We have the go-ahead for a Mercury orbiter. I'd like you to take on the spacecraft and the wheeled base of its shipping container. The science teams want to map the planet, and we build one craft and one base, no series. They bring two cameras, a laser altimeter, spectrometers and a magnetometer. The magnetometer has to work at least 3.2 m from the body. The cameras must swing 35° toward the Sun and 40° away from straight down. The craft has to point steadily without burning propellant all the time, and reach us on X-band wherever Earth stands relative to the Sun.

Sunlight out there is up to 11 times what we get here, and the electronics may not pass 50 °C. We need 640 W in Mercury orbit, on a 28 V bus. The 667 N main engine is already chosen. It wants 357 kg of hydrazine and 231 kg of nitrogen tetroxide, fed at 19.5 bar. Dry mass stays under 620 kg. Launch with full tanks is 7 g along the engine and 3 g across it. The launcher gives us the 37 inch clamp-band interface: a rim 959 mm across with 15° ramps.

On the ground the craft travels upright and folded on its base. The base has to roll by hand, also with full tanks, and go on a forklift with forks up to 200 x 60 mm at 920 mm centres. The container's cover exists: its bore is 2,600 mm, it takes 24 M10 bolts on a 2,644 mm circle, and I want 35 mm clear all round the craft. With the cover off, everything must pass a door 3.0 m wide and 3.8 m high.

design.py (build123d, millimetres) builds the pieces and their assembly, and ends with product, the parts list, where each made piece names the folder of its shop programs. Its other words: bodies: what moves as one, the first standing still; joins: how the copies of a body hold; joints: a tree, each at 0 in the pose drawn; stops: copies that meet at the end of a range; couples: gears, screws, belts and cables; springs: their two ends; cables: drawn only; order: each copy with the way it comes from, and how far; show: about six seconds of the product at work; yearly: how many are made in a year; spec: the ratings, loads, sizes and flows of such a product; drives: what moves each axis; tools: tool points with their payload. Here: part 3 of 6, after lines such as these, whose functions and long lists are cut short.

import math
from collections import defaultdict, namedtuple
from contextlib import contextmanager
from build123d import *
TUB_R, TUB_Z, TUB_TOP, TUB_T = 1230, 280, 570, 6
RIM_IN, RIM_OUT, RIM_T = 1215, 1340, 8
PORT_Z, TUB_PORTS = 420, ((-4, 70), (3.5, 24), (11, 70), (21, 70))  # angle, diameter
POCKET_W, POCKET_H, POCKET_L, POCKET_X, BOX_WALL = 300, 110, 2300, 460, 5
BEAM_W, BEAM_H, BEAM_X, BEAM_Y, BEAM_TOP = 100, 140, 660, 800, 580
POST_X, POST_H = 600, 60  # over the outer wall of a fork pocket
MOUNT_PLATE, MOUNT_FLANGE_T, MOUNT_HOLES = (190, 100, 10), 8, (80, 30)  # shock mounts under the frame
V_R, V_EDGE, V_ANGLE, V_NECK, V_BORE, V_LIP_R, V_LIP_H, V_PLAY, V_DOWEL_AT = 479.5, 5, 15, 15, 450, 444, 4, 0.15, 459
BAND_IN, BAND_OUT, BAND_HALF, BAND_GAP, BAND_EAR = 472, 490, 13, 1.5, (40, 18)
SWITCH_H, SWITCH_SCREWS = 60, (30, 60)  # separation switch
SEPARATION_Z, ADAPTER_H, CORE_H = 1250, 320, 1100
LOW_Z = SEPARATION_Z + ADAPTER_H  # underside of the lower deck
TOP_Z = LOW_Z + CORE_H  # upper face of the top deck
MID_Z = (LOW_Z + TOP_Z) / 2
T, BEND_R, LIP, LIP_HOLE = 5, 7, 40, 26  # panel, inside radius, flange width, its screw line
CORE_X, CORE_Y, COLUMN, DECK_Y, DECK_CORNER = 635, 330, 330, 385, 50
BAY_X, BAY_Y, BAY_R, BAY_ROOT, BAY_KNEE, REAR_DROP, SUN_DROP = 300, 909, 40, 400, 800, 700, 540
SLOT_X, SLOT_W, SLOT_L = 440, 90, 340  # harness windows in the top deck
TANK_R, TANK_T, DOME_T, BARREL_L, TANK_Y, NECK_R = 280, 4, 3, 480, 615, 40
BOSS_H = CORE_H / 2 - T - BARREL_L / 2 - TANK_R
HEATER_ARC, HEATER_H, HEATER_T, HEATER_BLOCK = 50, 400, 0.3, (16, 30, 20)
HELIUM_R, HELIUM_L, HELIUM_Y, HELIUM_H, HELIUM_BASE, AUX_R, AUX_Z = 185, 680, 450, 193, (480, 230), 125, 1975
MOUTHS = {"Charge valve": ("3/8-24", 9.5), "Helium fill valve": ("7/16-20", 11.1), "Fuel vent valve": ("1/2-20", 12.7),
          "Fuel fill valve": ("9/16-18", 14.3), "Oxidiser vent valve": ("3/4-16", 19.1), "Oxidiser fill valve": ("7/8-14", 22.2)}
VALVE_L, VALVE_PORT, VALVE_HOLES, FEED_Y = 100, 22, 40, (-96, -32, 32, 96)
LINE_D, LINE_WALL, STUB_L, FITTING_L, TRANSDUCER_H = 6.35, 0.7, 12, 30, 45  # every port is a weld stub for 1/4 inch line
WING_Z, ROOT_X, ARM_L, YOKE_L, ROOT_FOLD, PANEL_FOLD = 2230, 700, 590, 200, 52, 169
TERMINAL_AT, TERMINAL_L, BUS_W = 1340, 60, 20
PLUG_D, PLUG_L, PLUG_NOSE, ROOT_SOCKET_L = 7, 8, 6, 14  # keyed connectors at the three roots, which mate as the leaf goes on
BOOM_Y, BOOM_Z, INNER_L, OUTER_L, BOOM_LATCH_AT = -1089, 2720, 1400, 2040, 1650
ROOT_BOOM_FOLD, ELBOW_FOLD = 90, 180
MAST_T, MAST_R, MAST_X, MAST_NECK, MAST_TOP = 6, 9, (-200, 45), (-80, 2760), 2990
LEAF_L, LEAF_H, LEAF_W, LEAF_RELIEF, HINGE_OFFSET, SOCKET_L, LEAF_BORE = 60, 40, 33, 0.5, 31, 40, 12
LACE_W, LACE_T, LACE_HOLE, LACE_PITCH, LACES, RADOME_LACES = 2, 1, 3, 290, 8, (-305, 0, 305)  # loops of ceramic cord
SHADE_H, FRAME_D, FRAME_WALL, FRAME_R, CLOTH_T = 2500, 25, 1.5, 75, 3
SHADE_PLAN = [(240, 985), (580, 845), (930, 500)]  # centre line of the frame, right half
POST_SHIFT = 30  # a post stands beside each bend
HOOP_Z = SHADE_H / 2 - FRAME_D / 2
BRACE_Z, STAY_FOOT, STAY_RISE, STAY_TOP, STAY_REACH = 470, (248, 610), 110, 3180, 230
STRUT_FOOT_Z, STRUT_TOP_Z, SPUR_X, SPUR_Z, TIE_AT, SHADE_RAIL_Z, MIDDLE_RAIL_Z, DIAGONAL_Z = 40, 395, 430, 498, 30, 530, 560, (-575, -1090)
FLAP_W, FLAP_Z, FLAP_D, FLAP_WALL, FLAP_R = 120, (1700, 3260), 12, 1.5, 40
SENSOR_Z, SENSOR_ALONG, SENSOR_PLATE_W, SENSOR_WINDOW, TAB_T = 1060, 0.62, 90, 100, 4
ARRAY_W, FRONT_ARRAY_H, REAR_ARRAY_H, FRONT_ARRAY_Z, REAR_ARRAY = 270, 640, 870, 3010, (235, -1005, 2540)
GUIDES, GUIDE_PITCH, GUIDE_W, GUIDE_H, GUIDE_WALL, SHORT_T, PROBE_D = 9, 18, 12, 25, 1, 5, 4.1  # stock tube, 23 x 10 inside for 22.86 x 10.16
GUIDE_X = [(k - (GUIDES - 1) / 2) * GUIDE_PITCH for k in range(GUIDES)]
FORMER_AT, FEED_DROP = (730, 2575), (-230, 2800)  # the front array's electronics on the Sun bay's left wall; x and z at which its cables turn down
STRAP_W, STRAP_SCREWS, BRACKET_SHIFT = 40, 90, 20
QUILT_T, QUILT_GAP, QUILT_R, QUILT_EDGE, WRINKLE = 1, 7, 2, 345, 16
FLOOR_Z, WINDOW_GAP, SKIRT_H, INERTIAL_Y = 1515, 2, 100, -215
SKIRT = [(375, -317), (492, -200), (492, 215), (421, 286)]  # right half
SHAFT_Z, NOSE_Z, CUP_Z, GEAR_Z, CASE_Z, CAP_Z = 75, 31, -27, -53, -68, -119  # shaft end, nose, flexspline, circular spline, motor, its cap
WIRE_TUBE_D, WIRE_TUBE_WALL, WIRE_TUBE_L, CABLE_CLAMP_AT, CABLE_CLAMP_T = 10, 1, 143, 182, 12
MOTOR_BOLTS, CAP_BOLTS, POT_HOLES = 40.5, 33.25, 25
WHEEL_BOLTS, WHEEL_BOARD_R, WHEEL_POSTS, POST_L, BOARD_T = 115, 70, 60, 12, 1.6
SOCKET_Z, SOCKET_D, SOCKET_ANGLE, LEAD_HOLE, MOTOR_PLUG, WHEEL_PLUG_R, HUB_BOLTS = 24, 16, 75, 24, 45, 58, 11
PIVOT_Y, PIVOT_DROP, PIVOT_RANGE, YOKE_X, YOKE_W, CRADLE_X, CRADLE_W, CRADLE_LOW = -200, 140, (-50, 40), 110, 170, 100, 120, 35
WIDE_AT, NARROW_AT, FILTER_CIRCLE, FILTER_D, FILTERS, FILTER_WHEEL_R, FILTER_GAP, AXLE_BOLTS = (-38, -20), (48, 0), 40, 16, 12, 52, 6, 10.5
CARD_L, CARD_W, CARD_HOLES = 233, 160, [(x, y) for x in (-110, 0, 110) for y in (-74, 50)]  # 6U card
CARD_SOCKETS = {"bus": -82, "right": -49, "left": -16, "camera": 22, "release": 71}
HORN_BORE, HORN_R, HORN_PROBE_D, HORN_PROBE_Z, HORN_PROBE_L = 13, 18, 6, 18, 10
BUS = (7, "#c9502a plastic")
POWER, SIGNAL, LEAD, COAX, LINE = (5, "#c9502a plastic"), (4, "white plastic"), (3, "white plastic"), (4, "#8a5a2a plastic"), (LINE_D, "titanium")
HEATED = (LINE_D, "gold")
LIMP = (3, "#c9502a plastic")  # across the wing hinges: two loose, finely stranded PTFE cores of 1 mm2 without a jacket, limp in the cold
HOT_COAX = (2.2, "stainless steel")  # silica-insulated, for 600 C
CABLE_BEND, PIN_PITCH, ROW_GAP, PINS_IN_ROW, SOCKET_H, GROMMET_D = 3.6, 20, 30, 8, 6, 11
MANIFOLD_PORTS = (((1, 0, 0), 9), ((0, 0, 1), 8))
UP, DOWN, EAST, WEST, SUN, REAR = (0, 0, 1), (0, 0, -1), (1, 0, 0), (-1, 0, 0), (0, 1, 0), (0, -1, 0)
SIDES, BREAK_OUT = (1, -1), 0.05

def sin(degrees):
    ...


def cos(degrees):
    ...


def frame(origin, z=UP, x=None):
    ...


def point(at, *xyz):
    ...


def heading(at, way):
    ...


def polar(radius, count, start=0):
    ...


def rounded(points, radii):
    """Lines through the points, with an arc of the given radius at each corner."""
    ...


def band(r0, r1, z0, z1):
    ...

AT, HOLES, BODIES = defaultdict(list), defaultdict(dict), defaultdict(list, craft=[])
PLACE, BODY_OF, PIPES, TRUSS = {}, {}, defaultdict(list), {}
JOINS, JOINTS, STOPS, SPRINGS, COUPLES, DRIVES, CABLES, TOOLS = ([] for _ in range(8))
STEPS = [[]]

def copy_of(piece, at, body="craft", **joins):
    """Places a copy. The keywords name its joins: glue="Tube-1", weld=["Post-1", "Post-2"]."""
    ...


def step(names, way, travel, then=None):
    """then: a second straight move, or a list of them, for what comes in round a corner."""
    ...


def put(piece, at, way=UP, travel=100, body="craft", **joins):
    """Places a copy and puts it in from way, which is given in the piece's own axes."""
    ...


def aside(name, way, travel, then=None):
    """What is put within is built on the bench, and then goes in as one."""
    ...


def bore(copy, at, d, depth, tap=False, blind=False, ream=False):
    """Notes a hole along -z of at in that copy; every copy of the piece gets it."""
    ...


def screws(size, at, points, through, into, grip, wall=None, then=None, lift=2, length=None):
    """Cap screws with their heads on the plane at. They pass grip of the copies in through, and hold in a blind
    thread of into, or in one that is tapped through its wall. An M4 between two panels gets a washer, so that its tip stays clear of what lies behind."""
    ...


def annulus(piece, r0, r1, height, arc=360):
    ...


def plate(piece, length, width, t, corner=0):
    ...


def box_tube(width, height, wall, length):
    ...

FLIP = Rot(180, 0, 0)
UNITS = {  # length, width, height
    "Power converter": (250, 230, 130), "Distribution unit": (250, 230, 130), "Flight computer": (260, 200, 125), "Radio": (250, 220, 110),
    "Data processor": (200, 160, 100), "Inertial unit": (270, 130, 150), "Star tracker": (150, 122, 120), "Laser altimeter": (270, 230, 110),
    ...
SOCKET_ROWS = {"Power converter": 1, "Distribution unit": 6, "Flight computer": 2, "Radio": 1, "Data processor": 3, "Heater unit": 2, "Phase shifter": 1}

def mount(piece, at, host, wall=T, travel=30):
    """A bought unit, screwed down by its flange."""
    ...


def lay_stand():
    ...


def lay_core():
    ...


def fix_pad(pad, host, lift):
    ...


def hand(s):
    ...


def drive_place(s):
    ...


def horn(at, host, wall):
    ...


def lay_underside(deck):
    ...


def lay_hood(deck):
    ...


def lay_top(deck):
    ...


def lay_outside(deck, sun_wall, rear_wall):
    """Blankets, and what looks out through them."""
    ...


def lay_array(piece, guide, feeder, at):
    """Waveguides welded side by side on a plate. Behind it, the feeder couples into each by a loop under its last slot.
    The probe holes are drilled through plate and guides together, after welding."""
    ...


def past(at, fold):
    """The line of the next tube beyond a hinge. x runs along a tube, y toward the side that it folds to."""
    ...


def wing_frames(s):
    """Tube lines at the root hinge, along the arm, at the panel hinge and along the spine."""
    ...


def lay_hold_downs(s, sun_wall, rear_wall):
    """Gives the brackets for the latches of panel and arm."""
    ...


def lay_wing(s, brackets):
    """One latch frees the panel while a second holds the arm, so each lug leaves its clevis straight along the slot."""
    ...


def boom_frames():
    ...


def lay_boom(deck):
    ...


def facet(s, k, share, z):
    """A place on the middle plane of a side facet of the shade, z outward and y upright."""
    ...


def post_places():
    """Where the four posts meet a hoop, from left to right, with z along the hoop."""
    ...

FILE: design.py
def stay_line():
    """The angle of the right stay in plan, and the stay's corners in its own plane."""
    way = Vector(SHADE_PLAN[-1]) - Vector(STAY_FOOT)
    reach, rise = way.length - FRAME_D / 4, STAY_TOP - TOP_Z - T
    return math.degrees(math.atan2(way.Y, way.X)), [(0, 0, 0), (0, 0, STAY_RISE), (reach - STAY_REACH, 0, rise), (reach, 0, rise)]


def notch(copy, x, y, z):
    """Copes a tube's end to the upright that it is welded to."""
    bore(copy, Pos(x, y, z + FRAME_D / 2), FRAME_D, FRAME_D)


def truss_tube(piece, start, end, lean, hosts, copes):
    """A straight tube of the shade's frame, between two points. copes: the axes of the tubes that its ends are coped to; with None for the first,
    it is mitred to stand on a pad whose normal is lean. Its own x lies in the plane of lean. One between two uprights slides down them from above."""
    start, end = Vector(start), Vector(end)
    axis = (end - start).normalized()
    name = copy_of(piece, frame(start, axis, axis * axis.dot(Vector(lean)) - Vector(lean)), weld=hosts)
    step([name], *((UP, SHADE_H) if copes == (UP, UP) else (-axis, 60)))
    if piece not in TRUSS:
        TRUSS[piece] = (FRAME_D / 8 * bool(copes[0]), (end - start).length - FRAME_D / 8, 0 if copes[0] else axis.get_angle(Vector(lean)))
        for at, host in zip((start, end), copes):
            if host:
                angle = axis.get_angle(Vector(host))
                reach = FRAME_D / 2 * (1 + abs(cos(angle))) / sin(angle)
                bore(name, frame(at + Vector(host) * reach, host), FRAME_D, 2 * reach)
    return name


def shade_feet(s):
    """The pads of one side's braces, struts and spurs on the Sun wall."""
    x = s * post_places()[-1].position.X
    return {z: [frame((x, CORE_Y, MID_Z + z * BRACE_Z), SUN, UP), frame((x, CORE_Y, MID_Z + z * STRUT_FOOT_Z), SUN, EAST),
                frame((s * SPUR_X, CORE_Y, MID_Z + z * SPUR_Z), SUN, UP)] for z in SIDES}


def lay_rails(posts, bow):
    """The tubes between the posts, and from the outer ones down to the end uprights; the lowest go in first."""
    plan = [(PLACE[post].position.X, PLACE[post].position.Y) for post in posts]
    for s, k in zip(SIDES, (-1, 0)):
        end = (s * SHADE_PLAN[-1][0], SHADE_PLAN[-1][1], MID_Z + DIAGONAL_Z[1])
        truss_tube("Shade diagonal", (*plan[k], MID_Z + DIAGONAL_Z[0]), end, UP, [posts[k], bow], (UP, UP))
    for z in (-1, 1):
        for piece, a, b, level in (("Shade rail", 2, 3, SHADE_RAIL_Z), ("Shade rail", 1, 0, SHADE_RAIL_Z), ("Middle rail", 1, 2, MIDDLE_RAIL_Z))[::z]:
            truss_tube(piece, (*plan[a], MID_Z + z * level), (*plan[b], MID_Z + z * level), UP, [posts[a], posts[b]], (UP, UP))


def lay_tripods(s, post, bows):
    """One side's tubes from the Sun wall to the outer post, and their ties to the end upright. Gives their pads."""
    pads, (x, y, _) = [], PLACE[post].position
    for z, feet in shade_feet(s).items():
        level = MID_Z + z * BRACE_Z
        cross = truss_tube("Shade tie", (x, CORE_Y + TIE_AT, level), (s * SHADE_PLAN[-1][0], SHADE_PLAN[-1][1], level), SUN, bows[z > 0], (SUN, UP))
        brace = put("Shade brace", feet[0] * Pos(0, 0, T), DOWN, y - CORE_Y, weld=[post, cross])
        notch(brace, x, y, level)
        legs = [truss_tube(piece, point(foot, 0, 0, T), (x, y, MID_Z + z * top), SUN, post, (None, UP))
                for piece, foot, top in (("Shade strut", feet[1], STRUT_TOP_Z), ("Shade spur", feet[2], SPUR_Z))]
        pads += [put("Pad", foot, DOWN, weld=leg) for foot, leg in zip(feet, (brace, *legs))]
    return pads


def tie(names):
    STEPS[-1].append({"put": names, "in_place": "tied"})


def lace(piece, at, d, cloth, tube, sides=(1,)):
    """A loop of cord round a tube and through the cloth on it. at: on the tube's axis, z outward, x away from the cloth's edge."""
    for s in sides:
        bore(cloth, at * Pos(s * (d + LACE_T) / 2, 0, d / 2 + CLOTH_T), LACE_HOLE, CLOTH_T)
    return copy_of(piece, at, tie=[cloth, tube])


def lace_shade(s, cloth, bows, posts):
    """Half of the shade, to two posts, the end upright and both hoops."""
    names, last = [], math.dist(*SHADE_PLAN[1:])
    for z in (MID_Z + (k - (LACES - 1) / 2) * LACE_PITCH for k in range(LACES)):
        middle = frame((s * (SHADE_PLAN[0][0] - POST_SHIFT), SHADE_PLAN[0][1], z), SUN, EAST)
        names += [lace("Lacing", at, FRAME_D, cloth, post, SIDES) for at, post in zip((middle, facet(s, 1, POST_SHIFT / last, z)), posts)]
        names.append(lace("Lacing", facet(s, 1, 1, z) * Rot(0, 0, 90 - 90 * s), FRAME_D, cloth, bows[z > MID_Z]))
    for z in SIDES:
        level = MID_Z + z * HOOP_Z
        places = [frame((s * SHADE_PLAN[0][0] / 2, SHADE_PLAN[0][1], level), SUN, WEST), *[facet(s, k, share, level) for k, share in ((0, 0.3), (1, 0.3), (1, 0.65))]]
        names += [lace("Lacing", at * Rot(0, 0, -90 * z), FRAME_D, cloth, bows[z > 0]) for at in places]
    tie(names)


def lace_flap(s, cloth, hoop):
    x, y, middle, half = s * SHADE_PLAN[-1][0], SHADE_PLAN[-1][1] - FRAME_D / 2, sum(FLAP_Z) / 2, (FLAP_Z[1] - FLAP_Z[0] - FLAP_D) / 2
    places = [frame((x, y - FLAP_W + FLAP_D / 2, middle + (k - 2.5) * LACE_PITCH), (s, 0, 0), SUN) for k in range(6)]
    places += [frame((x, y - FLAP_W / 4, middle + z * half), (s, 0, 0), (0, 0, -z)) for z in SIDES]
    tie([lace("Flap lacing", at, FLAP_D, cloth, hoop) for at in places])


def lay_shade(deck, sun_wall):
    mid, pads, tabs = Pos(0, 0, MID_Z), [], []
    with aside("shade", UP, 2 * QUILT_T, (0, 700, 0)):
        bows = [put("Shade bow", mid * Rot(0, 180, 0))]
        posts = [put("Shade post", at * frame((MID_Z, 0, 0), EAST, UP), weld=bows[0]) for at in post_places()]
        for s in SIDES:
            bore(posts[0], PLACE[posts[0]] * frame((FRAME_D / 2, 0, s * HOOP_Z), EAST), FRAME_D, FRAME_D)
        lay_rails(posts, bows[0])
        bows.append(put("Shade bow", mid, weld=bows + posts))
        for s, post in zip(SIDES, (posts[-1], posts[0])):
            pads += [(pad, sun_wall) for pad in lay_tripods(s, post, bows)]
            for z in SIDES:
                plate_at = facet(s, 0, SENSOR_ALONG, MID_Z) * Rot(0, 0, 90 - 90 * z) * Pos(0, SENSOR_Z, -TAB_T / 2)
                tabs.append(put("Sensor tab", plate_at, weld=bows[z > 0]))
            foot = Pos(s * STAY_FOOT[0], STAY_FOOT[1], TOP_Z)
            stay = put("Shade stay", foot * Pos(0, 0, T) * Rot(0, 0, 90 - s * (90 - stay_line()[0])), WEST, weld=bows[1])
            pads.append((put("Pad", foot * Rot(0, 0, 90), DOWN, weld=stay), deck))
            x, y = s * SHADE_PLAN[-1][0], SHADE_PLAN[-1][1]
            flap = put("Flap hoop", Pos(x, y - FRAME_D / 2, sum(FLAP_Z) / 2), REAR, weld=bows)
            for copy, z in ((stay, STAY_TOP), (flap, FLAP_Z[0] + FLAP_D / 2), (flap, FLAP_Z[1] - FLAP_D / 2)):
                notch(copy, x, y, z)
        straps = [put("Array strap", facet(-1, 1, 0.5, FRONT_ARRAY_Z + z) * Pos(0, 0, -TAB_T / 2), weld=[posts[0], bows[1]]) for z in (-240, 220)]
        seat = Pos(0, SHADE_PLAN[0][1], MID_Z + SHADE_H / 2)
        horn_tab = put("Horn tab", seat, weld=bows[1])
        horn(seat * frame((0, TAB_T / 2, 36), SUN, DOWN), horn_tab, TAB_T)
        at = facet(-1, 1, 0.5, FRONT_ARRAY_Z) * Pos(0, 0, TAB_T / 2)
        panel = lay_array("Front array plate", "Short waveguide", "Feed bar", at)
        for strap in straps:
            screws(4, PLACE[strap] * FLIP, polar(STRAP_SCREWS, 2), strap, panel, TAB_T, T)
        for tab in tabs:
            mount("Sun sensor", PLACE[tab] * Pos(0, 0, TAB_T), tab, TAB_T)
            bore(tab, PLACE[tab] * Pos(0, 0, TAB_T), 12, TAB_T)
    for pad, host in pads:
        fix_pad(pad, host, 200 if host == sun_wall else 2)
    cloths = []
    for k, s in enumerate(SIDES):
        cloths.append(put(f"{hand(s).title()} shade cloth", mid, (s * 0.5, 1, 0), 300, sew=cloths))
        lace_shade(s, cloths[-1], bows, posts[2:] if s > 0 else posts[1::-1])
        at = frame((s * (SHADE_PLAN[-1][0] + FLAP_D / 2), SHADE_PLAN[-1][1] - FRAME_D / 2 - FLAP_W / 2, sum(FLAP_Z) / 2), (s, 0, 0), SUN)
        lace_flap(s, put("Flap cloth", at), f"Flap hoop-{k + 1}")
    radome = put("Front radome", PLACE[panel] * Pos(0, 0, T))
    tie([copy_of("Radome lacing", PLACE[radome] * Pos(0, y), tie=[radome, panel]) for y in RADOME_LACES])


lay_stand()
with aside("spacecraft", UP, 400):
    SPACECRAFT = STEPS[-1]
    lay_core()
    lay_underside("Lower deck-1")
    lay_top("Top deck-1")
BANDS = [put("Clamp band", Pos(0, 0, SEPARATION_Z) * Rot(0, 0, turn), SUN, 550, clamp=["Stand ring-1", "Separation ring-1"]) for turn in (0, 180)]
for one, other in (BANDS, BANDS[::-1]):
    screws(10, PLACE[one] * frame((BAND_OUT + BAND_EAR[0] / 2, BAND_EAR[1], 0), SUN, EAST), [(0, 0)], one, other, BAND_EAR[1] + 2, BAND_EAR[1] - 2)
lay_outside("Top deck-1", "Sun wall-1", "Rear wall-1")
lay_boom("Top deck-1")
lay_hood("Top deck-1")
HOLD_DOWNS = {s: lay_hold_downs(s, "Sun wall-1", "Rear wall-1") for s in SIDES}
lay_shade("Top deck-1", "Sun wall-1")
for wing_hand in SIDES:
    lay_wing(wing_hand, HOLD_DOWNS[wing_hand])


# ================================================================ Harness and propellant lines
def box_pins(piece):
    """The sockets on the lid of an electronics box, or the one on the side of any other unit."""
    _, width, height = UNITS[piece]
    rows = SOCKET_ROWS.get(piece, 0)
    return [Pos((k - (PINS_IN_ROW - 1) / 2) * PIN_PITCH, (row - (rows - 1) / 2) * ROW_GAP, height + SOCKET_H)
            for row in range(rows) for k in range(PINS_IN_ROW)] or [frame((0, width / 2 + SOCKET_H, 25), SUN)]


def valve_ports(top, length=VALVE_L):
    """Inlet, outlet, and the plug or branch on top."""
    return [*[frame((s * length / 2, 0, VALVE_PORT), (s, 0, 0)) for s in (-1, 1)], Pos(0, 0, top)]


# Where cables and lines end on a piece; z points out of it
PORTS = {
    **{piece: box_pins(piece) for piece in UNITS},
    "Auxiliary tank": [frame((120, 0, AUX_R + 85), EAST), frame((90, 0, 20), EAST), frame((-78, 0, 20), WEST)],  # gas, hydrazine, heater
    "Feed bar": [Pos(x, 0, UNITS["Feed bar"][2] + SOCKET_H) for x in GUIDE_X],
    "Beam former": [Pos(x, s * ROW_GAP / 2, UNITS["Beam former"][2] + SOCKET_H) for s, row in ((1, GUIDE_X), (-1, GUIDE_X[:2])) for x in row],
    "Sun sensor": [FLIP], "Horn probe": [Pos(0, 0, HORN_PROBE_L)], "Separation switch": [Pos(V_BORE, 0, V_NECK + SWITCH_H)],
    "Umbilical panel": [frame((x, UNITS["Umbilical panel"][1] / 2 + SOCKET_H, 25), SUN) for x in (-15, 0, 15)],
    "Tank heater": [Pos(TANK_R + HEATER_BLOCK[0] / 2, 0, HEATER_H / 2)], "Mast socket": [Pos(0, 0, -MAST_T - SOCKET_L - 2) * FLIP],
    "Battery": [frame((0, 117, 20), SUN)], "Helium vessel": [frame((s * 10, -HELIUM_BASE[1] / 2 - STUB_L, VALVE_PORT), REAR) for s in SIDES],
    "Latch valve": valve_ports(62), "Pyro valve": valve_ports(58), "Regulator": valve_ports(75), "Check valve": valve_ports(34),
    "Tee": valve_ports(VALVE_PORT + FITTING_L / 2, FITTING_L), "Transducer": valve_ports(VALVE_PORT + TRANSDUCER_H, FITTING_L),
    "Manifold": [*[frame(Vector(22, (k - (count - 1) / 2) * PIN_PITCH) + Vector(way) * 20, way) for way, count in MANIFOLD_PORTS for k in range(count)],
                 frame((22, 106, 20))],
    **{piece: valve_ports(45) for piece in MOUTHS}, "Tank boss": [Pos(0, 0, BOSS_H + 20)], "Slip boss": [Pos(0, 0, BOSS_H + 20)],
    "Engine": [*[frame((s * 16, s * (14 + STUB_L), -30), (0, s, 0)) for s in SIDES], frame((46, 0, 20), EAST)],
    "Small thruster": [frame((0, 0, -50), DOWN), *[frame((0, s * 9, -35), (0, s, 0)) for s in SIDES]],
    "Large thruster": [frame((0, -30, 20), REAR), *[frame((s * 17, 0, 20), (s, 0, 0)) for s in SIDES]],
    "Pin puller": [Pos(0, 0, 55)], "Wheel socket": [Pos(0, 0, 14)], "Pivot actuator": [Pos(0, 0, 62)], "Potentiometer": [Pos(0, -14, 12)],
    "Stepper stator": [FLIP * Pos(0, POT_HOLES)],
    "Drive board": [frame((x + shift, CARD_W / 2 - 2, BOARD_T + 3), SUN) for name, x in CARD_SOCKETS.items()
                    for shift in (range(-20, 21, 5) if name == "release" else (-7, 0, 7))]}


def across_hinge(at, fold, on, moves):
    """A cable comes down the bore of the moving leaf, loops round the hinge, and enters the bore of the other."""
    return [(moves, past(at, fold) * frame((LEAF_L, 0, 0), WEST)), (moves, past(at, fold) * frame((4, 0, 0), WEST)),
            (on, at * frame((-4, 0, 0), WEST)), (on, at * frame((-LEAF_L, 0, 0), WEST))]


def root_cable(kind, start, elbow, fold, root, root_fold, *bodies):
    """Down the tubes and round both hinges, to the plug in the root leaf. bodies: from the root outward."""
    way = [(bodies[2], start), *across_hinge(elbow, fold, *bodies[1:]), *across_hinge(root, root_fold, *bodies[:2])[:-1],
           (bodies[0], root * frame((SOCKET_L + PLUG_L - LEAF_L, 0, 0), WEST))]
    CABLES.append({"d": kind[0], "finish": kind[1], "through": [[body, at.position, heading(at, UP)] for body, at in way]})


def wing_cable(s):
    root, _, elbow, spine = wing_frames(s)
    root_cable(LIMP, spine * frame((TERMINAL_AT, 0, 0), WEST), elbow, PANEL_FOLD, root, ROOT_FOLD, *(f"{hand(s)} {part}" for part in ("wing", "arm", "panel")))


def boom_cable():
    root, _, elbow, outer = boom_frames()
    root_cable(LEAD, outer * frame((OUTER_L - 25, 0, 0), WEST), elbow, ELBOW_FOLD, root, ROOT_BOOM_FOLD, "craft", "boom", "boom elbow")


def drive_tail(s):
    """From the socket in the output shaft through the hollow drive, in which the cable twists, to its clamp."""
    back = drive_place(s) * FLIP
    return [(f"{hand(s)} wing", back * Pos(0, 0, ROOT_SOCKET_L - SHAFT_Z)), ("craft", back * Pos(0, 0, CABLE_CLAMP_AT + CABLE_CLAMP_T / 2))]


def camera_tail(start, way, x, y):
    """Leaves a camera beside the pivot's axis, and rises between the two cameras through yoke and deck."""
    top = Pos(0, PIVOT_Y, LOW_Z)
    return [("camera", top * Pos(0, 0, -PIVOT_DROP) * frame(start, way)), ("camera", top * Pos(x, start[1], start[2] + 14 - PIVOT_DROP)),
            ("craft", top * Pos(x, y, -20)), ("craft", top * Pos(x, y, T))]

# The moving ends of cables, from the piece that they serve to where they reach the body
TAILS = {"Root socket-1": drive_tail(1), "Root socket-2": drive_tail(-1),
         "Narrow camera-1": camera_tail((NARROW_AT[0] - 30, 0, 0), WEST, 5, 0), "Wide camera-1": camera_tail((WIDE_AT[0] + 22, -8, 0), EAST, -3, -10),
         "Filter motor-1": camera_tail((WIDE_AT[0] + 14, 10, -8), EAST, -10, 10)}

# Flat panels that cables pass: the way out through it, its middle, and its extent in x
PANELS = {"Lower deck-1": (DOWN, -LOW_Z - T / 2, (-CORE_X, CORE_X)), "Top deck-1": (UP, TOP_Z - T / 2, (-CORE_X, CORE_X)),
          "Sun wall-1": (SUN, CORE_Y - T / 2, (-CORE_X, CORE_X)), "Rear wall-1": (REAR, CORE_Y - T / 2, (-CORE_X, CORE_X))}
GROMMETS = defaultdict(list)
QUILTS = [(f"{hand(s).title()} blanket-1", (way, CORE_Y + QUILT_GAP, sorted((s * QUILT_EDGE, s * CORE_X)))) for s in SIDES for way in (SUN, REAR)]


def skirt_line():
    """The outside of the valve skirt, from its seam at the rear and round."""
    half = [(QUILT_T / 2, SKIRT[0][1]), *SKIRT]
    return half + [(-x, y) for x, y in half[::-1]]


def pierce_covers(a, b, d):
    """Notes a hole in each blanket of the top deck that a straight run of cable passes."""
    walls = [(Vector(*p, TOP_Z), Vector(q) - Vector(p)) for p, q in zip(skirt_line(), skirt_line()[1:])]
    sheets = [("Valve skirt-1", frame(p, way.cross(Vector(UP)), way), (0, way.length), (0, SKIRT_H)) for p, way in walls]
    sheets += [(f"{hand(s).title()} valve lid-1", Pos(0, 0, TOP_Z + SKIRT_H + QUILT_T), sorted((0, s * SKIRT[1][0])), (SKIRT[0][1], SKIRT[-1][1])) for s in SIDES]
    sheets += [("Deck blanket-1", Pos(0, 0, TOP_Z + QUILT_T), sorted((s * BAY_X, s * QUILT_EDGE)), (DECK_Y, BAY_Y)) for s in SIDES]
    for copy, at, (x0, x1), (y0, y1) in sheets:
        u, v = (point(at.inverse(), *p) for p in (a, b))
        p = u + (v - u) * (u.Z / (u.Z - v.Z)) if u.Z * v.Z < 0 else None
        if p and x0 < p.X < x1 and y0 < p.Y < y1:
            bore(copy, at * Pos(round(p.X), round(p.Y)), math.ceil(d * (v - u).length / abs(v.Z - u.Z)) + 2 * WINDOW_GAP, QUILT_T)


def pin(copy, k):
    return TAILS[copy][-1][1] if copy in TAILS else PLACE[copy] * PORTS[copy.rpartition("-")[0]][k]


def within_body(p):
    """Whether a point lies between the decks and within their outlines, but not in a harness window."""
    x, y = abs(p.X), abs(p.Y)
    if p.Z > TOP_Z - T:
        return p.Z < TOP_Z and y < (BAY_Y if x < BAY_X else DECK_Y) and not (abs(x - SLOT_X) < SLOT_W / 2 and y < SLOT_L / 2)
    return p.Z > LOW_Z and y < CORE_Y + (QUILT_GAP + QUILT_T) * (p.Z > LOW_Z + T)


def run(kind, line, tail=()):
    """A cable along the corners, with a hole and a grommet wherever it meets a panel."""
    d, finish = kind
    edges = rounded(line, [CABLE_BEND * d] * len(line))
    through = [[body, at.position, heading(at, UP)] for body, at in tail[:-1]] + [["craft", edge @ 0, edge % 0] for edge in edges]
    CABLES.append({"d": d, "finish": finish, "through": through + [["craft", edges[-1] @ 1, edges[-1] % 1]]})
    for a, b in zip(line, line[1:]):
        pierce_covers(a, b, d)
        for copy, (way, level, (x0, x1)) in [*PANELS.items(), *QUILTS]:
            near, far = (p.dot(Vector(way)) - level for p in (a, b))
            p = a + (b - a) * (near / (near - far)) if near * far < 0 else None
            if p and x0 < p.X < x1 and within_body(p):
                face = frame([round(v) for v in p + Vector(way) * T / 2], way)
                bore(copy, face, GROMMET_D, T)
                if copy in PANELS and min((p - end).length for end in (line[0], line[-1])) > T:
                    GROMMETS[copy].append(copy_of("Grommet", face, snap=copy))


def route(kind, start, lead_out, lead_in, end, *turns):
    """From one port to another: straight out of each for its lead, and round the turns between."""
    a, b = pin(*start), pin(*end)
    run(kind, [a.position, point(a, 0, 0, lead_out), *map(Vector, turns), point(b, 0, 0, lead_in), b.position], TAILS.get(start[0], ()))


def fit_grommets(steps):
    """They go into the panels as soon as the core is closed."""
    after = next(k for k, row in enumerate(steps) if row.get("put") == ["Top deck-1"])
    for panel, names in GROMMETS.items():
        steps.insert(after + 1, {"put": names, "from": PANELS[panel][0], "travel": 2 * T})


for seat in AT["Wheel base"]:
    run(SIGNAL, [point(seat, 0, y, z) for y, z in ((LEAD_HOLE, 64), (LEAD_HOLE, 39), (MOTOR_PLUG, 30), (MOTOR_PLUG, 20))])
    run(SIGNAL, [point(seat * Rot(0, 0, SOCKET_ANGLE), x, 0, z) for x, z in ((67, 17), (77, 17), (97, SOCKET_Z), (107, SOCKET_Z))])

wing_cable(1)
wing_cable(-1)
boom_cable()

# Supply
route(POWER, ("Root socket-1", 0), 37, 189, ("Power converter-1", 7), (380, 0, 2320), (500, 0, 2320))
route(POWER, ("Root socket-2", 0), 77, 19, ("Power converter-1", 0), (-340, 130, 2230), (-340, 130, 2660), (340, 130, 2660), (340, 130, 2550), (340, 170, 2550))
route(BUS, ("Battery-1", 0), 113, 129, ("Power converter-1", 2), (0, -360, 2620), (0, -140, 2620), (320, -140, 2620), (320, 60, 2620), (320, 60, 2510))
route(BUS, ("Power converter-1", 6), 179, 199, ("Distribution unit-1", 1))
route(POWER, ("Flight computer-1", 0), 164, 219, ("Distribution unit-1", 8), (410, 30, 2050), (410, 30, 2410))
route(POWER, ("Flight computer-2", 7), 74, 179, ("Distribution unit-1", 3), (-350, 120, 2040), (-350, 120, 2210), (-280, 120, 2210), (-280, 290, 2210), (300, 290, 2210), (300, -10, 2210), (300, -10, 2470))
route(POWER, ("Data processor-1", 1), 69, 79, ("Distribution unit-1", 7), (-350, -150, 2020), (-350, -150, 2600), (-310, -150, 2600), (-310, -150, 2640), (310, -150, 2640), (310, -150, 2550), (310, -110, 2550))
route(POWER, ("Radio-1", 4), 39, 89, ("Distribution unit-1", 15), (-310, 170, 2490), (-310, 170, 2650), (310, 170, 2650), (310, -100, 2650), (310, -100, 2550))
route(POWER, ("Radio-2", 1), 119, 99, ("Distribution unit-1", 23), (-310, -90, 2530), (-310, -90, 2650), (300, -90, 2650), (300, -90, 2550))
route(SIGNAL, ("Drive board-1", 0), 27, 19, ("Distribution unit-1", 0), (370, -310, 1870), (370, -310, 2410), (370, -170, 2410))
# Umbilical: ground power, the arming loop and the serial bus
route(POWER, ("Umbilical panel-1", 0), 29, 189, ("Power converter-1", 4), (-570, -80, 1620), (-340, -80, 1620), (-340, -80, 1580), (310, -80, 1580), (310, -80, 2210), (310, 0, 2210), (310, 0, 2470))
route(SIGNAL, ("Umbilical panel-1", 1), 15, 59, ("Distribution unit-1", 11), (-560, -70, 1610), (-370, -70, 1610), (-370, -70, 1580), (-370, -130, 1580), (310, -130, 1580), (310, -130, 2420), (490, -130, 2420), (490, -130, 2470))
route(SIGNAL, ("Umbilical panel-1", 2), 29, 44, ("Flight computer-2", 9), (-590, -80, 1550), (-590, -80, 1730), (-630, -80, 1730), (-630, -80, 1920), (-630, 150, 1920))
# Serial bus
route(SIGNAL, ("Flight computer-1", 1), 24, 64, ("Flight computer-2", 5), (350, 170, 2020), (350, 170, 2220), (310, 170, 2220), (310, 310, 2220), (-300, 310, 2220), (-300, 130, 2220), (-350, 130, 2220), (-350, 130, 2000))
route(SIGNAL, ("Drive board-1", 2), 37, 194, ("Flight computer-1", 7), (428, 0, 1860), (488, 0, 1860))
route(SIGNAL, ("Flight computer-1", 9), 34, 149, ("Distribution unit-1", 2), (380, 160, 2020), (380, -40, 2020), (380, -40, 2450))
route(SIGNAL, ("Data processor-1", 16), 119, 94, ("Flight computer-2", 15), (-580, -100, 2040), (-580, 100, 2040))
route(SIGNAL, ("Radio-1", 0), 69, 54, ("Flight computer-2", 4), (-340, 140, 2410), (-340, 140, 1980))
route(SIGNAL, ("Radio-2", 7), 29, 15, ("Flight computer-2", 6), (-410, -180, 2410), (-410, -180, 2130), (-410, 180, 2130), (-410, 180, 2030))
# Motors, potentiometers and releases
route(LEAD, ("Stepper stator-1", 0), 22, 17, ("Drive board-1", 3), (470, 0, 2160), (470, -280, 2160), (400, -280, 2160), (400, -280, 1880), (447, -280, 1880))
route(LEAD, ("Potentiometer-1", 0), 56, 17, ("Drive board-1", 5), (410, -40, 2240), (410, -40, 2040), (410, -280, 2040), (461, -280, 2040), (461, -280, 1880))
route(LEAD, ("Stepper stator-2", 0), 182, 87, ("Drive board-1", 6), (-310, -310, 2260), (310, -310, 2260), (310, -310, 2290), (310, -260, 2290), (350, -260, 2290), (350, -310, 2290), (350, -310, 1810))
route(LEAD, ("Potentiometer-2", 0), 16, 97, ("Drive board-1", 8), (-450, -30, 2250), (-300, -30, 2250), (-300, -300, 2250), (310, -300, 2250), (310, -300, 2280), (310, -260, 2280), (340, -260, 2280), (340, -260, 1800), (340, -310, 1800))
route(LEAD, ("Pivot actuator-1", 0), 163, 107, ("Drive board-1", 9), (340, -170, 1430), (340, -170, 1790), (340, -310, 1790))
route(LEAD, ("Filter motor-1", 0), 35, 17, ("Drive board-1", 11), (-10, -160, 1610), (-10, -160, 1580), (340, -160, 1580), (340, -160, 1880), (532, -160, 1880))
route(LEAD, ("Pin puller-1", 0), 12, 17, ("Drive board-1", 14), (100, -1060, 2480), (100, -1060, 2090), (350, -1060, 2090), (350, -620, 2090), (380, -620, 2090), (380, -310, 2090), (564, -310, 2090), (564, -280, 2090), (564, -280, 1880))
route(LEAD, ("Pin puller-2", 0), 29, 117, ("Drive board-1", 15), (-60, -860, 3040), (-60, -860, 2730), (310, -860, 2730), (310, -260, 2730), (310, -260, 2300), (340, -260, 2300), (340, -310, 2300), (340, -310, 1780))
route(LEAD, ("Pin puller-3", 0), 12, 17, ("Drive board-1", 20), (560, -570, 2100), (560, -280, 2100), (594, -280, 2100), (594, -280, 1880))
route(LEAD, ("Pin puller-4", 0), 156, 37, ("Drive board-1", 19), (650, 100, 2230), (650, 100, 1860), (650, -370, 1860), (590, -370, 1860))
route(LEAD, ("Pin puller-5", 0), 12, 27, ("Drive board-1", 16), (-560, -570, 2160), (-560, -280, 2160), (-340, -280, 2160), (-340, -280, 1580), (574, -280, 1580), (574, -280, 1870))
route(LEAD, ("Pin puller-6", 0), 68, 127, ("Drive board-1", 17), (-770, 170, 2190), (-770, -40, 2190), (-620, -40, 2190), (-620, -40, 2160), (-620, -260, 2160), (-340, -260, 2160), (-340, -260, 1580), (340, -260, 1580), (340, -260, 1770), (340, -310, 1770))
route(LEAD, ("Separation switch-1", 0), 225, 137, ("Drive board-1", 18), (-350, 0, 1550), (-350, 0, 1610), (-350, -150, 1610), (-350, -150, 1580), (340, -150, 1580), (340, -150, 1760), (380, -150, 1760), (380, -310, 1760))
route(LEAD, ("Pyro valve-1", 2), 14, 47, ("Drive board-1", 12), (120, 250, 2742), (120, 250, 2625), (120, -240, 2625), (295, -240, 2625), (295, -240, 2335), (380, -240, 2335), (380, -240, 1850), (554, -240, 1850))
route(LEAD, ("Pyro valve-2", 2), 14, 57, ("Drive board-1", 13), (-120, 185, 2742), (-120, 185, 2615), (-120, -230, 2615), (295, -230, 2615), (295, -230, 2340), (380, -230, 2340), (380, -230, 1840), (559, -230, 1840))
route(SIGNAL, ("Wheel socket-1", 0), 20, 189, ("Distribution unit-1", 16), (340, 200, 2330), (490, 200, 2330), (490, 0, 2330))
route(SIGNAL, ("Wheel socket-2", 0), 50, 19, ("Distribution unit-1", 4), (540, 30, 1730), (340, 30, 1730), (340, 30, 1930), (340, -170, 1930), (340, -170, 2490))
route(SIGNAL, ("Wheel socket-3", 0), 20, 19, ("Distribution unit-1", 24), (-340, -250, 1690), (-340, -250, 2360), (-300, -250, 2360), (-300, -310, 2360), (310, -310, 2360), (310, -260, 2360), (520, -260, 2360), (520, -170, 2360))
route(SIGNAL, ("Wheel socket-4", 0), 63, 109, ("Distribution unit-1", 31), (-340, -40, 1680), (-340, -80, 1680), (-340, -80, 2660), (300, -80, 2660), (300, -80, 2550))
# Attitude sensors
route(SIGNAL, ("Inertial unit-1", 0), 24, 24, ("Flight computer-1", 2), (340, -120, 2700), (340, -120, 2200), (340, 170, 2200), (340, 170, 2010))
route(SIGNAL, ("Star tracker-1", 0), 23, 34, ("Flight computer-1", 3), (30, 720, 2700), (310, 720, 2700), (310, 720, 2230), (310, 160, 2230), (350, 160, 2230), (350, 160, 1980))
route(SIGNAL, ("Star tracker-2", 0), 123, 44, ("Flight computer-2", 3), (-310, 150, 2700), (-410, 150, 2700), (-410, 150, 2650), (-340, 150, 2650), (-340, 150, 1960))
route(LEAD, ("Sun sensor-1", 0), 30, 14, ("Flight computer-2", 2), (-440, -300, 2170), (-440, 180, 2170), (-400, 180, 2170), (-400, 180, 1940))
route(LEAD, ("Sun sensor-2", 0), 30, 14, ("Flight computer-1", 8), (380, -300, 2250), (380, -300, 2140), (520, -300, 2140), (520, 180, 2140))
route(LEAD, ("Sun sensor-3", 0), 15, 14, ("Flight computer-1", 4), (380, 890, 3180), (380, 850, 3180), (380, 850, 2110), (380, 360, 2110), (380, 360, 1960), (380, 180, 1960))
route(LEAD, ("Sun sensor-4", 0), 15, 14, ("Flight computer-1", 5), (390, 890, 1060), (390, 860, 1060), (390, 860, 2090), (390, 360, 2090), (390, 360, 1940), (390, 180, 1940))
route(LEAD, ("Sun sensor-5", 0), 12, 12, ("Flight computer-2", 1), (-450, 890, 2690), (-320, 890, 2690), (-320, 250, 2690), (-320, 250, 2270), (-350, 250, 2270), (-350, 250, 1930), (-350, 180, 1930))
route(LEAD, ("Sun sensor-6", 0), 20, 14, ("Flight computer-2", 0), (-440, 880, 1120), (-490, 830, 1120), (-490, 830, 1810), (-490, 180, 1810))
# Instruments
route(LEAD, ("Mast socket-1", 0), 161, 79, ("Data processor-1", 2), (-310, -860, 2720), (-310, -140, 2720), (-310, -140, 2680), (-410, -140, 2680), (-410, -140, 2650), (-340, -140, 2650), (-340, -140, 2000))
route(LEAD, ("Wide camera-1", 0), 15, 89, ("Data processor-1", 10), (-310, -210, 1590), (-310, -130, 1590), (-310, -130, 2210), (-350, -130, 2210), (-350, -130, 2000))
route(LEAD, ("Narrow camera-1", 0), 15, 99, ("Data processor-1", 0), (-300, -200, 1590), (-300, -120, 1590), (-300, -120, 2210), (-350, -120, 2210), (-350, -120, 2040))
route(SIGNAL, ("Laser altimeter-1", 0), 69, 39, ("Data processor-1", 7), (0, 10, 1500), (-180, 10, 1500), (-180, 10, 1550), (-180, -180, 1550), (-340, -180, 1550), (-340, -180, 1900))
route(SIGNAL, ("Optical spectrometer-1", 0), 44, 59, ("Data processor-1", 6), (-390, -160, 1540), (-350, -160, 1540), (-350, -160, 1920))
route(SIGNAL, ("X-ray spectrometer-1", 0), 39, 109, ("Data processor-1", 15), (140, 90, 1450), (-180, 90, 1450), (-180, 150, 1450), (-360, 150, 1450), (-360, -70, 1450), (-360, -70, 1900), (-360, -110, 1900))
route(SIGNAL, ("Gamma-ray spectrometer-1", 0), 39, 19, ("Data processor-1", 23), (-620, -200, 1760), (-620, -200, 1900))
route(SIGNAL, ("Neutron spectrometer-1", 0), 29, 19, ("Data processor-1", 3), (380, -360, 2320), (380, -260, 2320), (310, -260, 2320), (310, -310, 2320), (-310, -310, 2320), (-310, -200, 2320), (-350, -200, 2320), (-350, -200, 1980))
route(SIGNAL, ("Particle spectrometer-1", 0), 24, 79, ("Data processor-1", 9), (-640, -80, 2700), (-470, -80, 2700), (-470, -80, 2520), (-350, -80, 2520), (-350, -140, 2520), (-350, -140, 2020))
route(SIGNAL, ("Plasma spectrometer-1", 0), 19, 89, ("Data processor-1", 17), (630, -70, 2700), (470, -70, 2700), (470, -70, 2560), (300, -70, 2560), (300, -70, 2640), (-310, -70, 2640), (-310, -70, 2360), (-310, -130, 2360), (-360, -130, 2360), (-360, -130, 2020))
# Antennas
for guide in range(GUIDES):  # one cable to each guide of the front array
    start, end = ("Feed bar-1", GUIDES - 1 - guide), ("Beam former-1", guide)
    knee, port = point(pin(*start), 0, 0, 30), pin(*end).position
    route(HOT_COAX, start, 30, FEED_DROP[0] - port.X, end, (knee.X, knee.Y, FEED_DROP[1]), (FEED_DROP[0], port.Y, FEED_DROP[1]))
route(COAX, ("Beam former-1", 9), 16, 19, ("Radio-1", 7), (-245, 110, 2560), (-420, 110, 2560), (-420, 190, 2550))
route(LEAD, ("Beam former-1", 10), 32, 14, ("Radio-1", 2), (-229, 90, 2560), (-440, 90, 2560), (-440, 90, 2450), (-440, 195, 2450))
route(COAX, ("Phase shifter-1", 0), 148, 19, ("Radio-2", 0), (95, -870, 2690), (-250, -870, 2690), (-250, -870, 2650), (-290, -870, 2650), (-290, -870, 2550), (-290, -260, 2550), (-390, -260, 2550), (-390, -190, 2550))
route(LEAD, ("Phase shifter-1", 2), 118, 14, ("Radio-2", 2), (143, -880, 2690), (-270, -880, 2690), (-270, -880, 2620), (-270, -310, 2620), (-320, -310, 2620), (-320, -195, 2620), (-320, -195, 2510))
route(COAX, ("Horn probe-1", 0), 22, 19, ("Radio-2", 6), (560, -50, 1590), (560, -260, 1590), (350, -260, 1590), (350, -260, 2310), (310, -260, 2310), (310, -310, 2310), (-310, -310, 2310), (-310, -310, 2430), (-310, -190, 2430))
route(COAX, ("Horn probe-2", 0), 56, 16, ("Radio-1", 6))
route(COAX, ("Horn probe-3", 0), 22, 19, ("Radio-2", 4), (-540, -380, 2380), (-540, -380, 2410), (-380, -380, 2410), (-380, -190, 2410), (-500, -190, 2410))
route(COAX, ("Horn probe-4", 0), 162, 19, ("Radio-1", 5), (-190, 970, 3400), (-190, 970, 2800), (-190, 770, 2800), (-190, 770, 2510), (-290, 770, 2510), (-290, 190, 2510))
# Valve coils
route(LEAD, ("Engine-1", 2), 44, 79, ("Distribution unit-1", 6), (90, -110, 2800), (90, -110, 2730), (430, -110, 2730))
route(LEAD, ("Small thruster-1", 2), 81, 129, ("Distribution unit-1", 14), (585, -345, 1550), (626, -345, 1550), (626, -345, 2600), (570, -345, 2600), (570, -400, 2600), (570, -400, 2680), (640, -330, 2680), (640, -60, 2680), (460, -60, 2680))
route(LEAD, ("Small thruster-2", 2), 81, 199, ("Distribution unit-1", 13), (580, 230, 1550), (610, 230, 1550), (610, 230, 2130), (610, 10, 2130), (400, 10, 2130), (400, 10, 2510))
route(LEAD, ("Small thruster-3", 2), 81, 169, ("Distribution unit-1", 5), (-585, -345, 1550), (-626, -345, 1550), (-626, -345, 2600), (-610, -395, 2600), (-610, -395, 2680), (-500, -395, 2680), (-500, -20, 2680), (430, -20, 2680))
route(LEAD, ("Small thruster-4", 2), 81, 29, ("Distribution unit-1", 12), (-550, 270, 1550), (-550, 270, 1750), (-340, 270, 1750), (-340, 270, 2660), (370, 270, 2660), (370, -130, 2660), (370, -130, 2490), (370, -160, 2490))
route(LEAD, ("Small thruster-5", 2), 50, 149, ("Distribution unit-1", 30), (510, -40, 2680), (470, -40, 2680), (470, -40, 2530))
route(LEAD, ("Small thruster-6", 2), 40, 29, ("Distribution unit-1", 39), (470, -340, 2690), (470, -160, 2690), (470, -160, 2650), (550, -160, 2650))
route(LEAD, ("Small thruster-7", 2), 44, 109, ("Distribution unit-1", 21), (-510, 200, 2690), (-320, 200, 2690), (-320, 200, 2640), (-320, -80, 2640), (290, -80, 2640), (290, -80, 2540), (490, -80, 2540))
route(LEAD, ("Small thruster-8", 1), 14, 29, ("Distribution unit-1", 10), (-500, -200, 2760), (-500, -150, 2760), (-440, -150, 2760), (-440, -150, 2660), (-440, -190, 2660), (360, -190, 2660), (360, -160, 2660), (360, -160, 2480), (450, -160, 2480))
route(LEAD, ("Small thruster-9", 2), 81, 159, ("Distribution unit-1", 38), (320, 860, 2680), (320, 380, 2680), (470, 380, 2680), (470, -30, 2680), (470, -30, 2530))
route(LEAD, ("Small thruster-10", 2), 81, 99, ("Distribution unit-1", 22), (-320, 860, 2690), (320, 860, 2690), (320, 150, 2690), (430, 150, 2690), (430, 150, 2650), (490, 150, 2650), (490, -90, 2650))
route(LEAD, ("Small thruster-11", 2), 51, 19, ("Distribution unit-1", 19), (-540, -300, 2640), (-540, -300, 2610), (-540, -220, 2610), (-540, -220, 2660), (480, -220, 2660), (480, -140, 2660), (480, -140, 2500), (480, -170, 2500))
route(LEAD, ("Small thruster-12", 2), 21, 29, ("Distribution unit-1", 25), (540, -360, 1690), (540, -360, 2320), (400, -360, 2320), (400, -160, 2320), (520, -160, 2320))
route(LEAD, ("Large thruster-1", 2), 70, 159, ("Distribution unit-1", 20), (405, 340, 2700), (405, -30, 2700), (405, -30, 2490))
route(LEAD, ("Large thruster-2", 1), 20, 12, ("Distribution unit-1", 28), (450, -260, 2840), (450, -260, 2610), (570, -260, 2610), (570, -170, 2610), (570, -170, 2520), (520, -170, 2520))
route(LEAD, ("Large thruster-3", 1), 60, 19, ("Distribution unit-1", 18), (-410, 330, 2700), (-410, 100, 2700), (-410, 100, 2660), (340, 100, 2660), (340, 100, 2480), (340, -10, 2480), (490, -10, 2480), (490, -170, 2480))
route(LEAD, ("Large thruster-4", 2), 52, 59, ("Distribution unit-1", 47), (-420, -330, 2720), (-420, -130, 2720), (-420, -130, 2660), (580, -130, 2660))
route(LEAD, ("Latch valve-1", 2), 18, 59, ("Distribution unit-1", 32), (410, -130, 1980), (370, -130, 1980), (370, -130, 2320), (550, -130, 2320))
route(LEAD, ("Latch valve-2", 2), 18, 69, ("Distribution unit-1", 33), (410, -120, 1970), (370, -120, 1970), (370, -120, 2320), (550, -120, 2320))
route(LEAD, ("Latch valve-3", 2), 28, 19, ("Distribution unit-1", 9), (420, -140, 1980), (370, -140, 1980), (370, -140, 2400), (370, -170, 2400), (450, -170, 2400))
route(LEAD, ("Latch valve-4", 2), 18, 229, ("Distribution unit-1", 26), (410, 40, 1980), (410, 40, 2450))
route(LEAD, ("Latch valve-5", 2), 18, 19, ("Distribution unit-1", 27), (-160, 200, 2750), (-160, 200, 2640), (-160, 170, 2640), (310, 170, 2640), (310, -80, 2640), (310, -80, 2560), (510, -80, 2560), (510, -170, 2560))
route(LEAD, ("Latch valve-6", 2), 18, 19, ("Distribution unit-1", 46), (200, 160, 2750), (400, 160, 2750), (400, 160, 2660), (610, 160, 2660), (610, -170, 2660), (610, -170, 2530))
route(LEAD, ("Latch valve-7", 2), 18, 29, ("Distribution unit-1", 36), (440, -160, 2750), (440, -160, 2520), (550, -160, 2520))
route(LEAD, ("Latch valve-8", 2), 18, 39, ("Distribution unit-1", 44), (440, -200, 2750), (440, -150, 2750), (440, -150, 2520), (580, -150, 2520))
route(LEAD, ("Latch valve-9", 2), 18, 14, ("Distribution unit-1", 45), (-300, -200, 2750), (-300, -200, 2650), (-300, -150, 2650), (310, -150, 2650), (310, -175, 2650), (310, -175, 2600), (540, -175, 2600), (540, -175, 2510))
# Heaters and pressure transducers
route(POWER, ("Heater unit-1", 15), 34, 19, ("Distribution unit-1", 17), (-340, 70, 2400), (-340, 70, 2660), (360, 70, 2660), (360, 70, 2500), (450, 70, 2500), (450, -170, 2500), (450, -170, 2430))
route(SIGNAL, ("Heater unit-1", 7), 15, 24, ("Flight computer-2", 12), (-470, 170, 2390), (-400, 170, 2390), (-400, 170, 2020), (-520, 170, 2020))
route(LEAD, ("Tank heater-1", 0), 12, 16, ("Heater unit-1", 5))
route(LEAD, ("Tank heater-2", 0), 70, 24, ("Heater unit-1", 6), (-200, 200, 2390), (-480, 200, 2390))
route(LEAD, ("Tank heater-3", 0), 60, 14, ("Heater unit-1", 0), (-200, -200, 2380), (-470, -200, 2380))
route(LEAD, ("Auxiliary tank-1", 2), 12, 14, ("Heater unit-1", 1), (-350, -90, 2380), (-350, -50, 2380))
route(LEAD, ("Manifold-1", 17), 18, 14, ("Heater unit-1", 8), (390, -110, 2250), (320, -110, 2250), (320, -290, 2250), (-210, -290, 2250), (-210, -210, 2250), (-210, -210, 2380), (-500, -210, 2380))
route(LEAD, ("Transducer-1", 2), 12, 124, ("Heater unit-1", 14), (170, 260, 2750), (170, 260, 2690), (170, 160, 2690), (170, 160, 2640), (-310, 160, 2640), (-310, 160, 2490), (-500, 160, 2490))
route(LEAD, ("Transducer-2", 2), 12, 24, ("Heater unit-1", 9), (-340, -160, 2750), (-340, -50, 2750), (-340, -50, 2390))
route(LEAD, ("Transducer-3", 2), 12, 134, ("Heater unit-1", 13), (-340, 180, 2750), (-340, 180, 2500), (-500, 180, 2500))
route(LEAD, ("Transducer-4", 2), 12, 94, ("Heater unit-1", 12), (250, 80, 2750), (250, 80, 2650), (-310, 80, 2650), (-310, 80, 2460), (-310, 10, 2460))
route(LEAD, ("Transducer-5", 2), 13, 114, ("Heater unit-1", 10), (330, -170, 2750), (300, -170, 2750), (300, -170, 2630), (300, -140, 2630), (-320, -140, 2630), (-320, -140, 2480), (-320, -30, 2480))
route(LEAD, ("Transducer-6", 2), 13, 14, ("Heater unit-1", 11), (510, -70, 2750), (460, -70, 2750), (460, -70, 2630), (340, -70, 2630), (340, -70, 2660), (-340, -70, 2660), (-340, -70, 2380), (-340, -10, 2380))
# Helium, to the lower bosses. Propellant can creep up to the check valves in flight, so from there on the lines are heated
route(LINE, ("Helium vessel-1", 1), 24, 24, ("Tee-7", 0))
route(LINE, ("Helium vessel-1", 0), 24, 24, ("Transducer-1", 0))
route(LINE, ("Tee-4", 2), 32, 24, ("Pyro valve-1", 0))
route(LINE, ("Pyro valve-1", 1), 24, 32, ("Tee-8", 2))
route(LINE, ("Tee-5", 2), 28, 24, ("Pyro valve-2", 0))
route(LINE, ("Pyro valve-2", 1), 24, 28, ("Tee-9", 2))
route(LINE, ("Tee-6", 1), 50, 30, ("Check valve-3", 0), (-270, -190, 2690), (-270, -140, 2690), (-220, -140, 2690), (-220, -20, 2690))
route(LINE, ("Tee-6", 2), 32, 24, ("Check valve-4", 0))
route(LINE, ("Latch valve-7", 1), 32, 188, ("Check valve-5", 0))
route(HEATED, ("Tee-10", 1), 70, 25, ("Slip boss-2", 0), (-280, -280, 2640), (-280, -510, 2640), (-280, -510, 1610), (0, -510, 1610), (0, -510, 1530))
route(HEATED, ("Tee-11", 1), 110, 25, ("Slip boss-1", 0), (-280, 340, 2250), (-280, 510, 2250), (-280, 510, 1610), (0, 510, 1610), (0, 510, 1530))
route(HEATED, ("Tee-12", 1), 30, 25, ("Tank boss-1", 0), (280, 160, 2430), (280, 50, 2430), (280, 50, 1600), (60, 50, 1600), (60, 0, 1600), (60, 0, 1530))
# Fuel and oxidiser, from the upper bosses
route(HEATED, ("Tank boss-4", 0), 25, 24, ("Tee-1", 0), (0, -560, 2710), (0, -560, 2640), (280, -560, 2640), (280, -560, 2270), (280, -250, 2270), (350, -250, 2270), (350, -250, 1870))
route(HEATED, ("Tank boss-3", 0), 24, 45, ("Tee-3", 0), (60, 610, 2710), (60, 610, 2640), (280, 610, 2640), (280, 610, 2410), (280, 260, 2410), (350, 260, 2410), (350, 260, 1850), (400, 260, 1850), (400, 100, 1850))
route(HEATED, ("Auxiliary tank-1", 1), 30, 35, ("Tee-2", 0), (-350, 120, 1580), (350, 120, 1580), (350, 120, 1860), (400, 120, 1860), (400, -30, 1860))
route(HEATED, ("Tee-2", 2), 56, 44, ("Latch valve-3", 0))
route(HEATED, ("Transducer-5", 0), 30, 33, ("Manifold-1", 6), (280, -310, 2700), (280, -160, 2700), (350, -160, 2700), (350, -160, 2100))
route(HEATED, ("Latch valve-8", 1), 200, 24, ("Engine-1", 0), (330, 50, 2750))
route(HEATED, ("Tank boss-2", 0), 55, 30, ("Tee-13", 0), (0, -100, 2740), (0, -100, 2690), (-130, -100, 2690), (-130, -310, 2690))
route(HEATED, ("Latch valve-9", 1), 50, 74, ("Engine-1", 1), (-340, -100, 2750))
route(HEATED, ("Large thruster-1", 0), 160, 24, ("Manifold-1", 0), (350, 130, 2840), (350, 130, 2090))
route(HEATED, ("Small thruster-5", 0), 35, 171, ("Manifold-1", 1), (450, 340, 2680), (450, 120, 2680), (450, 120, 2540), (350, 120, 2540), (350, 120, 2230))
route(HEATED, ("Small thruster-7", 0), 40, 173, ("Manifold-1", 2), (-450, 140, 2730), (-450, 140, 2660), (360, 140, 2660), (360, 140, 2240))
route(HEATED, ("Large thruster-3", 0), 168, 223, ("Manifold-1", 3), (-420, 120, 2660), (350, 120, 2660), (350, 70, 2660), (350, 70, 2290))
route(HEATED, ("Large thruster-4", 0), 136, 53, ("Manifold-1", 4), (-430, -150, 2660), (350, -150, 2660), (350, -150, 2120))
route(HEATED, ("Small thruster-8", 0), 48, 53, ("Manifold-1", 5), (-440, -160, 2730), (-440, -160, 2660), (340, -160, 2660), (340, -160, 2180), (340, -20, 2180), (400, -20, 2180), (400, -20, 2120))
route(HEATED, ("Small thruster-6", 0), 40, 33, ("Manifold-1", 7), (460, -190, 2740), (410, -190, 2740), (410, -190, 2160), (410, -60, 2160), (410, -60, 2100))
route(HEATED, ("Large thruster-2", 0), 152, 24, ("Manifold-1", 8), (420, -140, 2660), (360, -140, 2660), (360, -140, 2090))
route(HEATED, ("Small thruster-9", 0), 215, 28, ("Manifold-1", 9), (350, 630, 2200), (350, 400, 2200), (350, 400, 2150), (400, 400, 2150), (400, 70, 2150))
route(HEATED, ("Small thruster-10", 0), 225, 28, ("Manifold-1", 10), (-410, 620, 2270), (-410, 260, 2270), (-310, 260, 2270), (-310, 320, 2270), (320, 320, 2270), (320, 320, 2210), (320, 50, 2210), (400, 50, 2210))
route(HEATED, ("Small thruster-2", 0), 30, 28, ("Manifold-1", 11), (540, 220, 1460), (540, 220, 1630), (350, 220, 1630), (350, 130, 1630), (350, 130, 2050), (400, 130, 2050))
route(HEATED, ("Small thruster-4", 0), 150, 28, ("Manifold-1", 12), (-420, 270, 1630), (-340, 270, 1630), (-340, 60, 1630), (-340, 60, 1580), (350, 60, 1580), (350, 60, 1990), (400, 60, 1990), (400, 10, 1990))
route(HEATED, ("Small thruster-3", 0), 30, 28, ("Manifold-1", 13), (-540, -220, 1460), (-540, -220, 1630), (-340, -220, 1630), (-340, -220, 1580), (350, -220, 1580), (350, -10, 1580), (350, -10, 2000), (400, -10, 2000))
route(HEATED, ("Small thruster-11", 0), 30, 38, ("Manifold-1", 14), (-540, -350, 2530), (-380, -350, 2530), (-380, -400, 2530), (-380, -400, 2460), (-380, -260, 2460), (-320, -260, 2460), (-320, -260, 2210), (-320, -320, 2210), (320, -320, 2210), (320, -30, 2210), (410, -30, 2210))
route(HEATED, ("Small thruster-1", 0), 30, 168, ("Manifold-1", 15), (540, -270, 2050))
route(HEATED, ("Small thruster-12", 0), 100, 28, ("Manifold-1", 16), (540, -280, 2050), (400, -280, 2050))
# Filling with liquid
route(HEATED, ("Fuel fill valve-1", 1), 115, 43, ("Tee-1", 2), (410, 20, 1910))
route(HEATED, ("Oxidiser fill valve-1", 1), 125, 43, ("Tee-13", 2), (-400, -30, 2750), (-400, -265, 2750))
route(HEATED, ("Fuel fill valve-2", 1), 175, 33, ("Tee-3", 2), (350, 200, 2510), (350, 150, 2510), (350, 150, 1910), (400, 150, 1910))
# Filling with gas, and venting. The gas side of the diaphragm tank is charged before launch; the main tanks refill it with fuel
route(LINE, ("Transducer-6", 1), 145, 30, ("Auxiliary tank-1", 0), (350, -40, 2610), (350, 60, 2610), (350, 60, 2660), (-350, 60, 2660), (-350, 60, 2310), (-350, 150, 2310), (-350, 150, 1980))
route(HEATED, ("Oxidiser vent valve-1", 1), 60, 53, ("Tee-12", 2), (-465, 30, 2760), (-465, 170, 2760), (280, 170, 2760))
route(HEATED, ("Fuel vent valve-1", 1), 60, 53, ("Tee-10", 2), (465, 80, 2760), (465, -130, 2760), (-280, -130, 2760))
route(HEATED, ("Fuel vent valve-2", 1), 60, 43, ("Tee-11", 2), (465, 140, 2750), (-280, 140, 2750))
route(LINE, ("Helium fill valve-1", 1), 205, 33, ("Tee-7", 2), (-320, 190, 2740), (-320, 260, 2740))
fit_grommets(SPACECRAFT)


# ================================================================ Pieces: stand
def make_tub_floor():
    with BuildPart() as part:
        with BuildSketch():
            Circle(TUB_R)
            split(bisect_by=Plane.XZ, keep=Keep.BOTTOM)
        extrude(amount=TUB_T)
    return part.part


def make_tub_wall():
    with BuildPart() as part:
        revolve(band(TUB_R - TUB_T, TUB_R, 0, TUB_TOP - RIM_T - TUB_Z - TUB_T), Axis.Z, 180)
        for angle, d in TUB_PORTS:
            with Locations(Rot(0, 0, angle) * Pos(0, TUB_R, PORT_Z - TUB_Z - TUB_T) * Rot(90, 0, 0)):
                Cylinder(d / 2, 4 * TUB_T, mode=Mode.SUBTRACT)
    return part.part


def make_tub_rim():
    return annulus("Tub rim", RIM_IN, RIM_OUT, RIM_T, 90)


def make_fork_pocket():
    return box_tube(POCKET_W, POCKET_H, BOX_WALL, POCKET_L)


def make_stand_post():
    return box_tube(BEAM_W, BEAM_W, BOX_WALL, POST_H)


def make_mount_plate():
    return plate("Mount plate", *MOUNT_PLATE, 10)


def make_cross_beam():
    return box_tube(BEAM_W, BEAM_H, BOX_WALL, 2 * BEAM_X + BEAM_W)
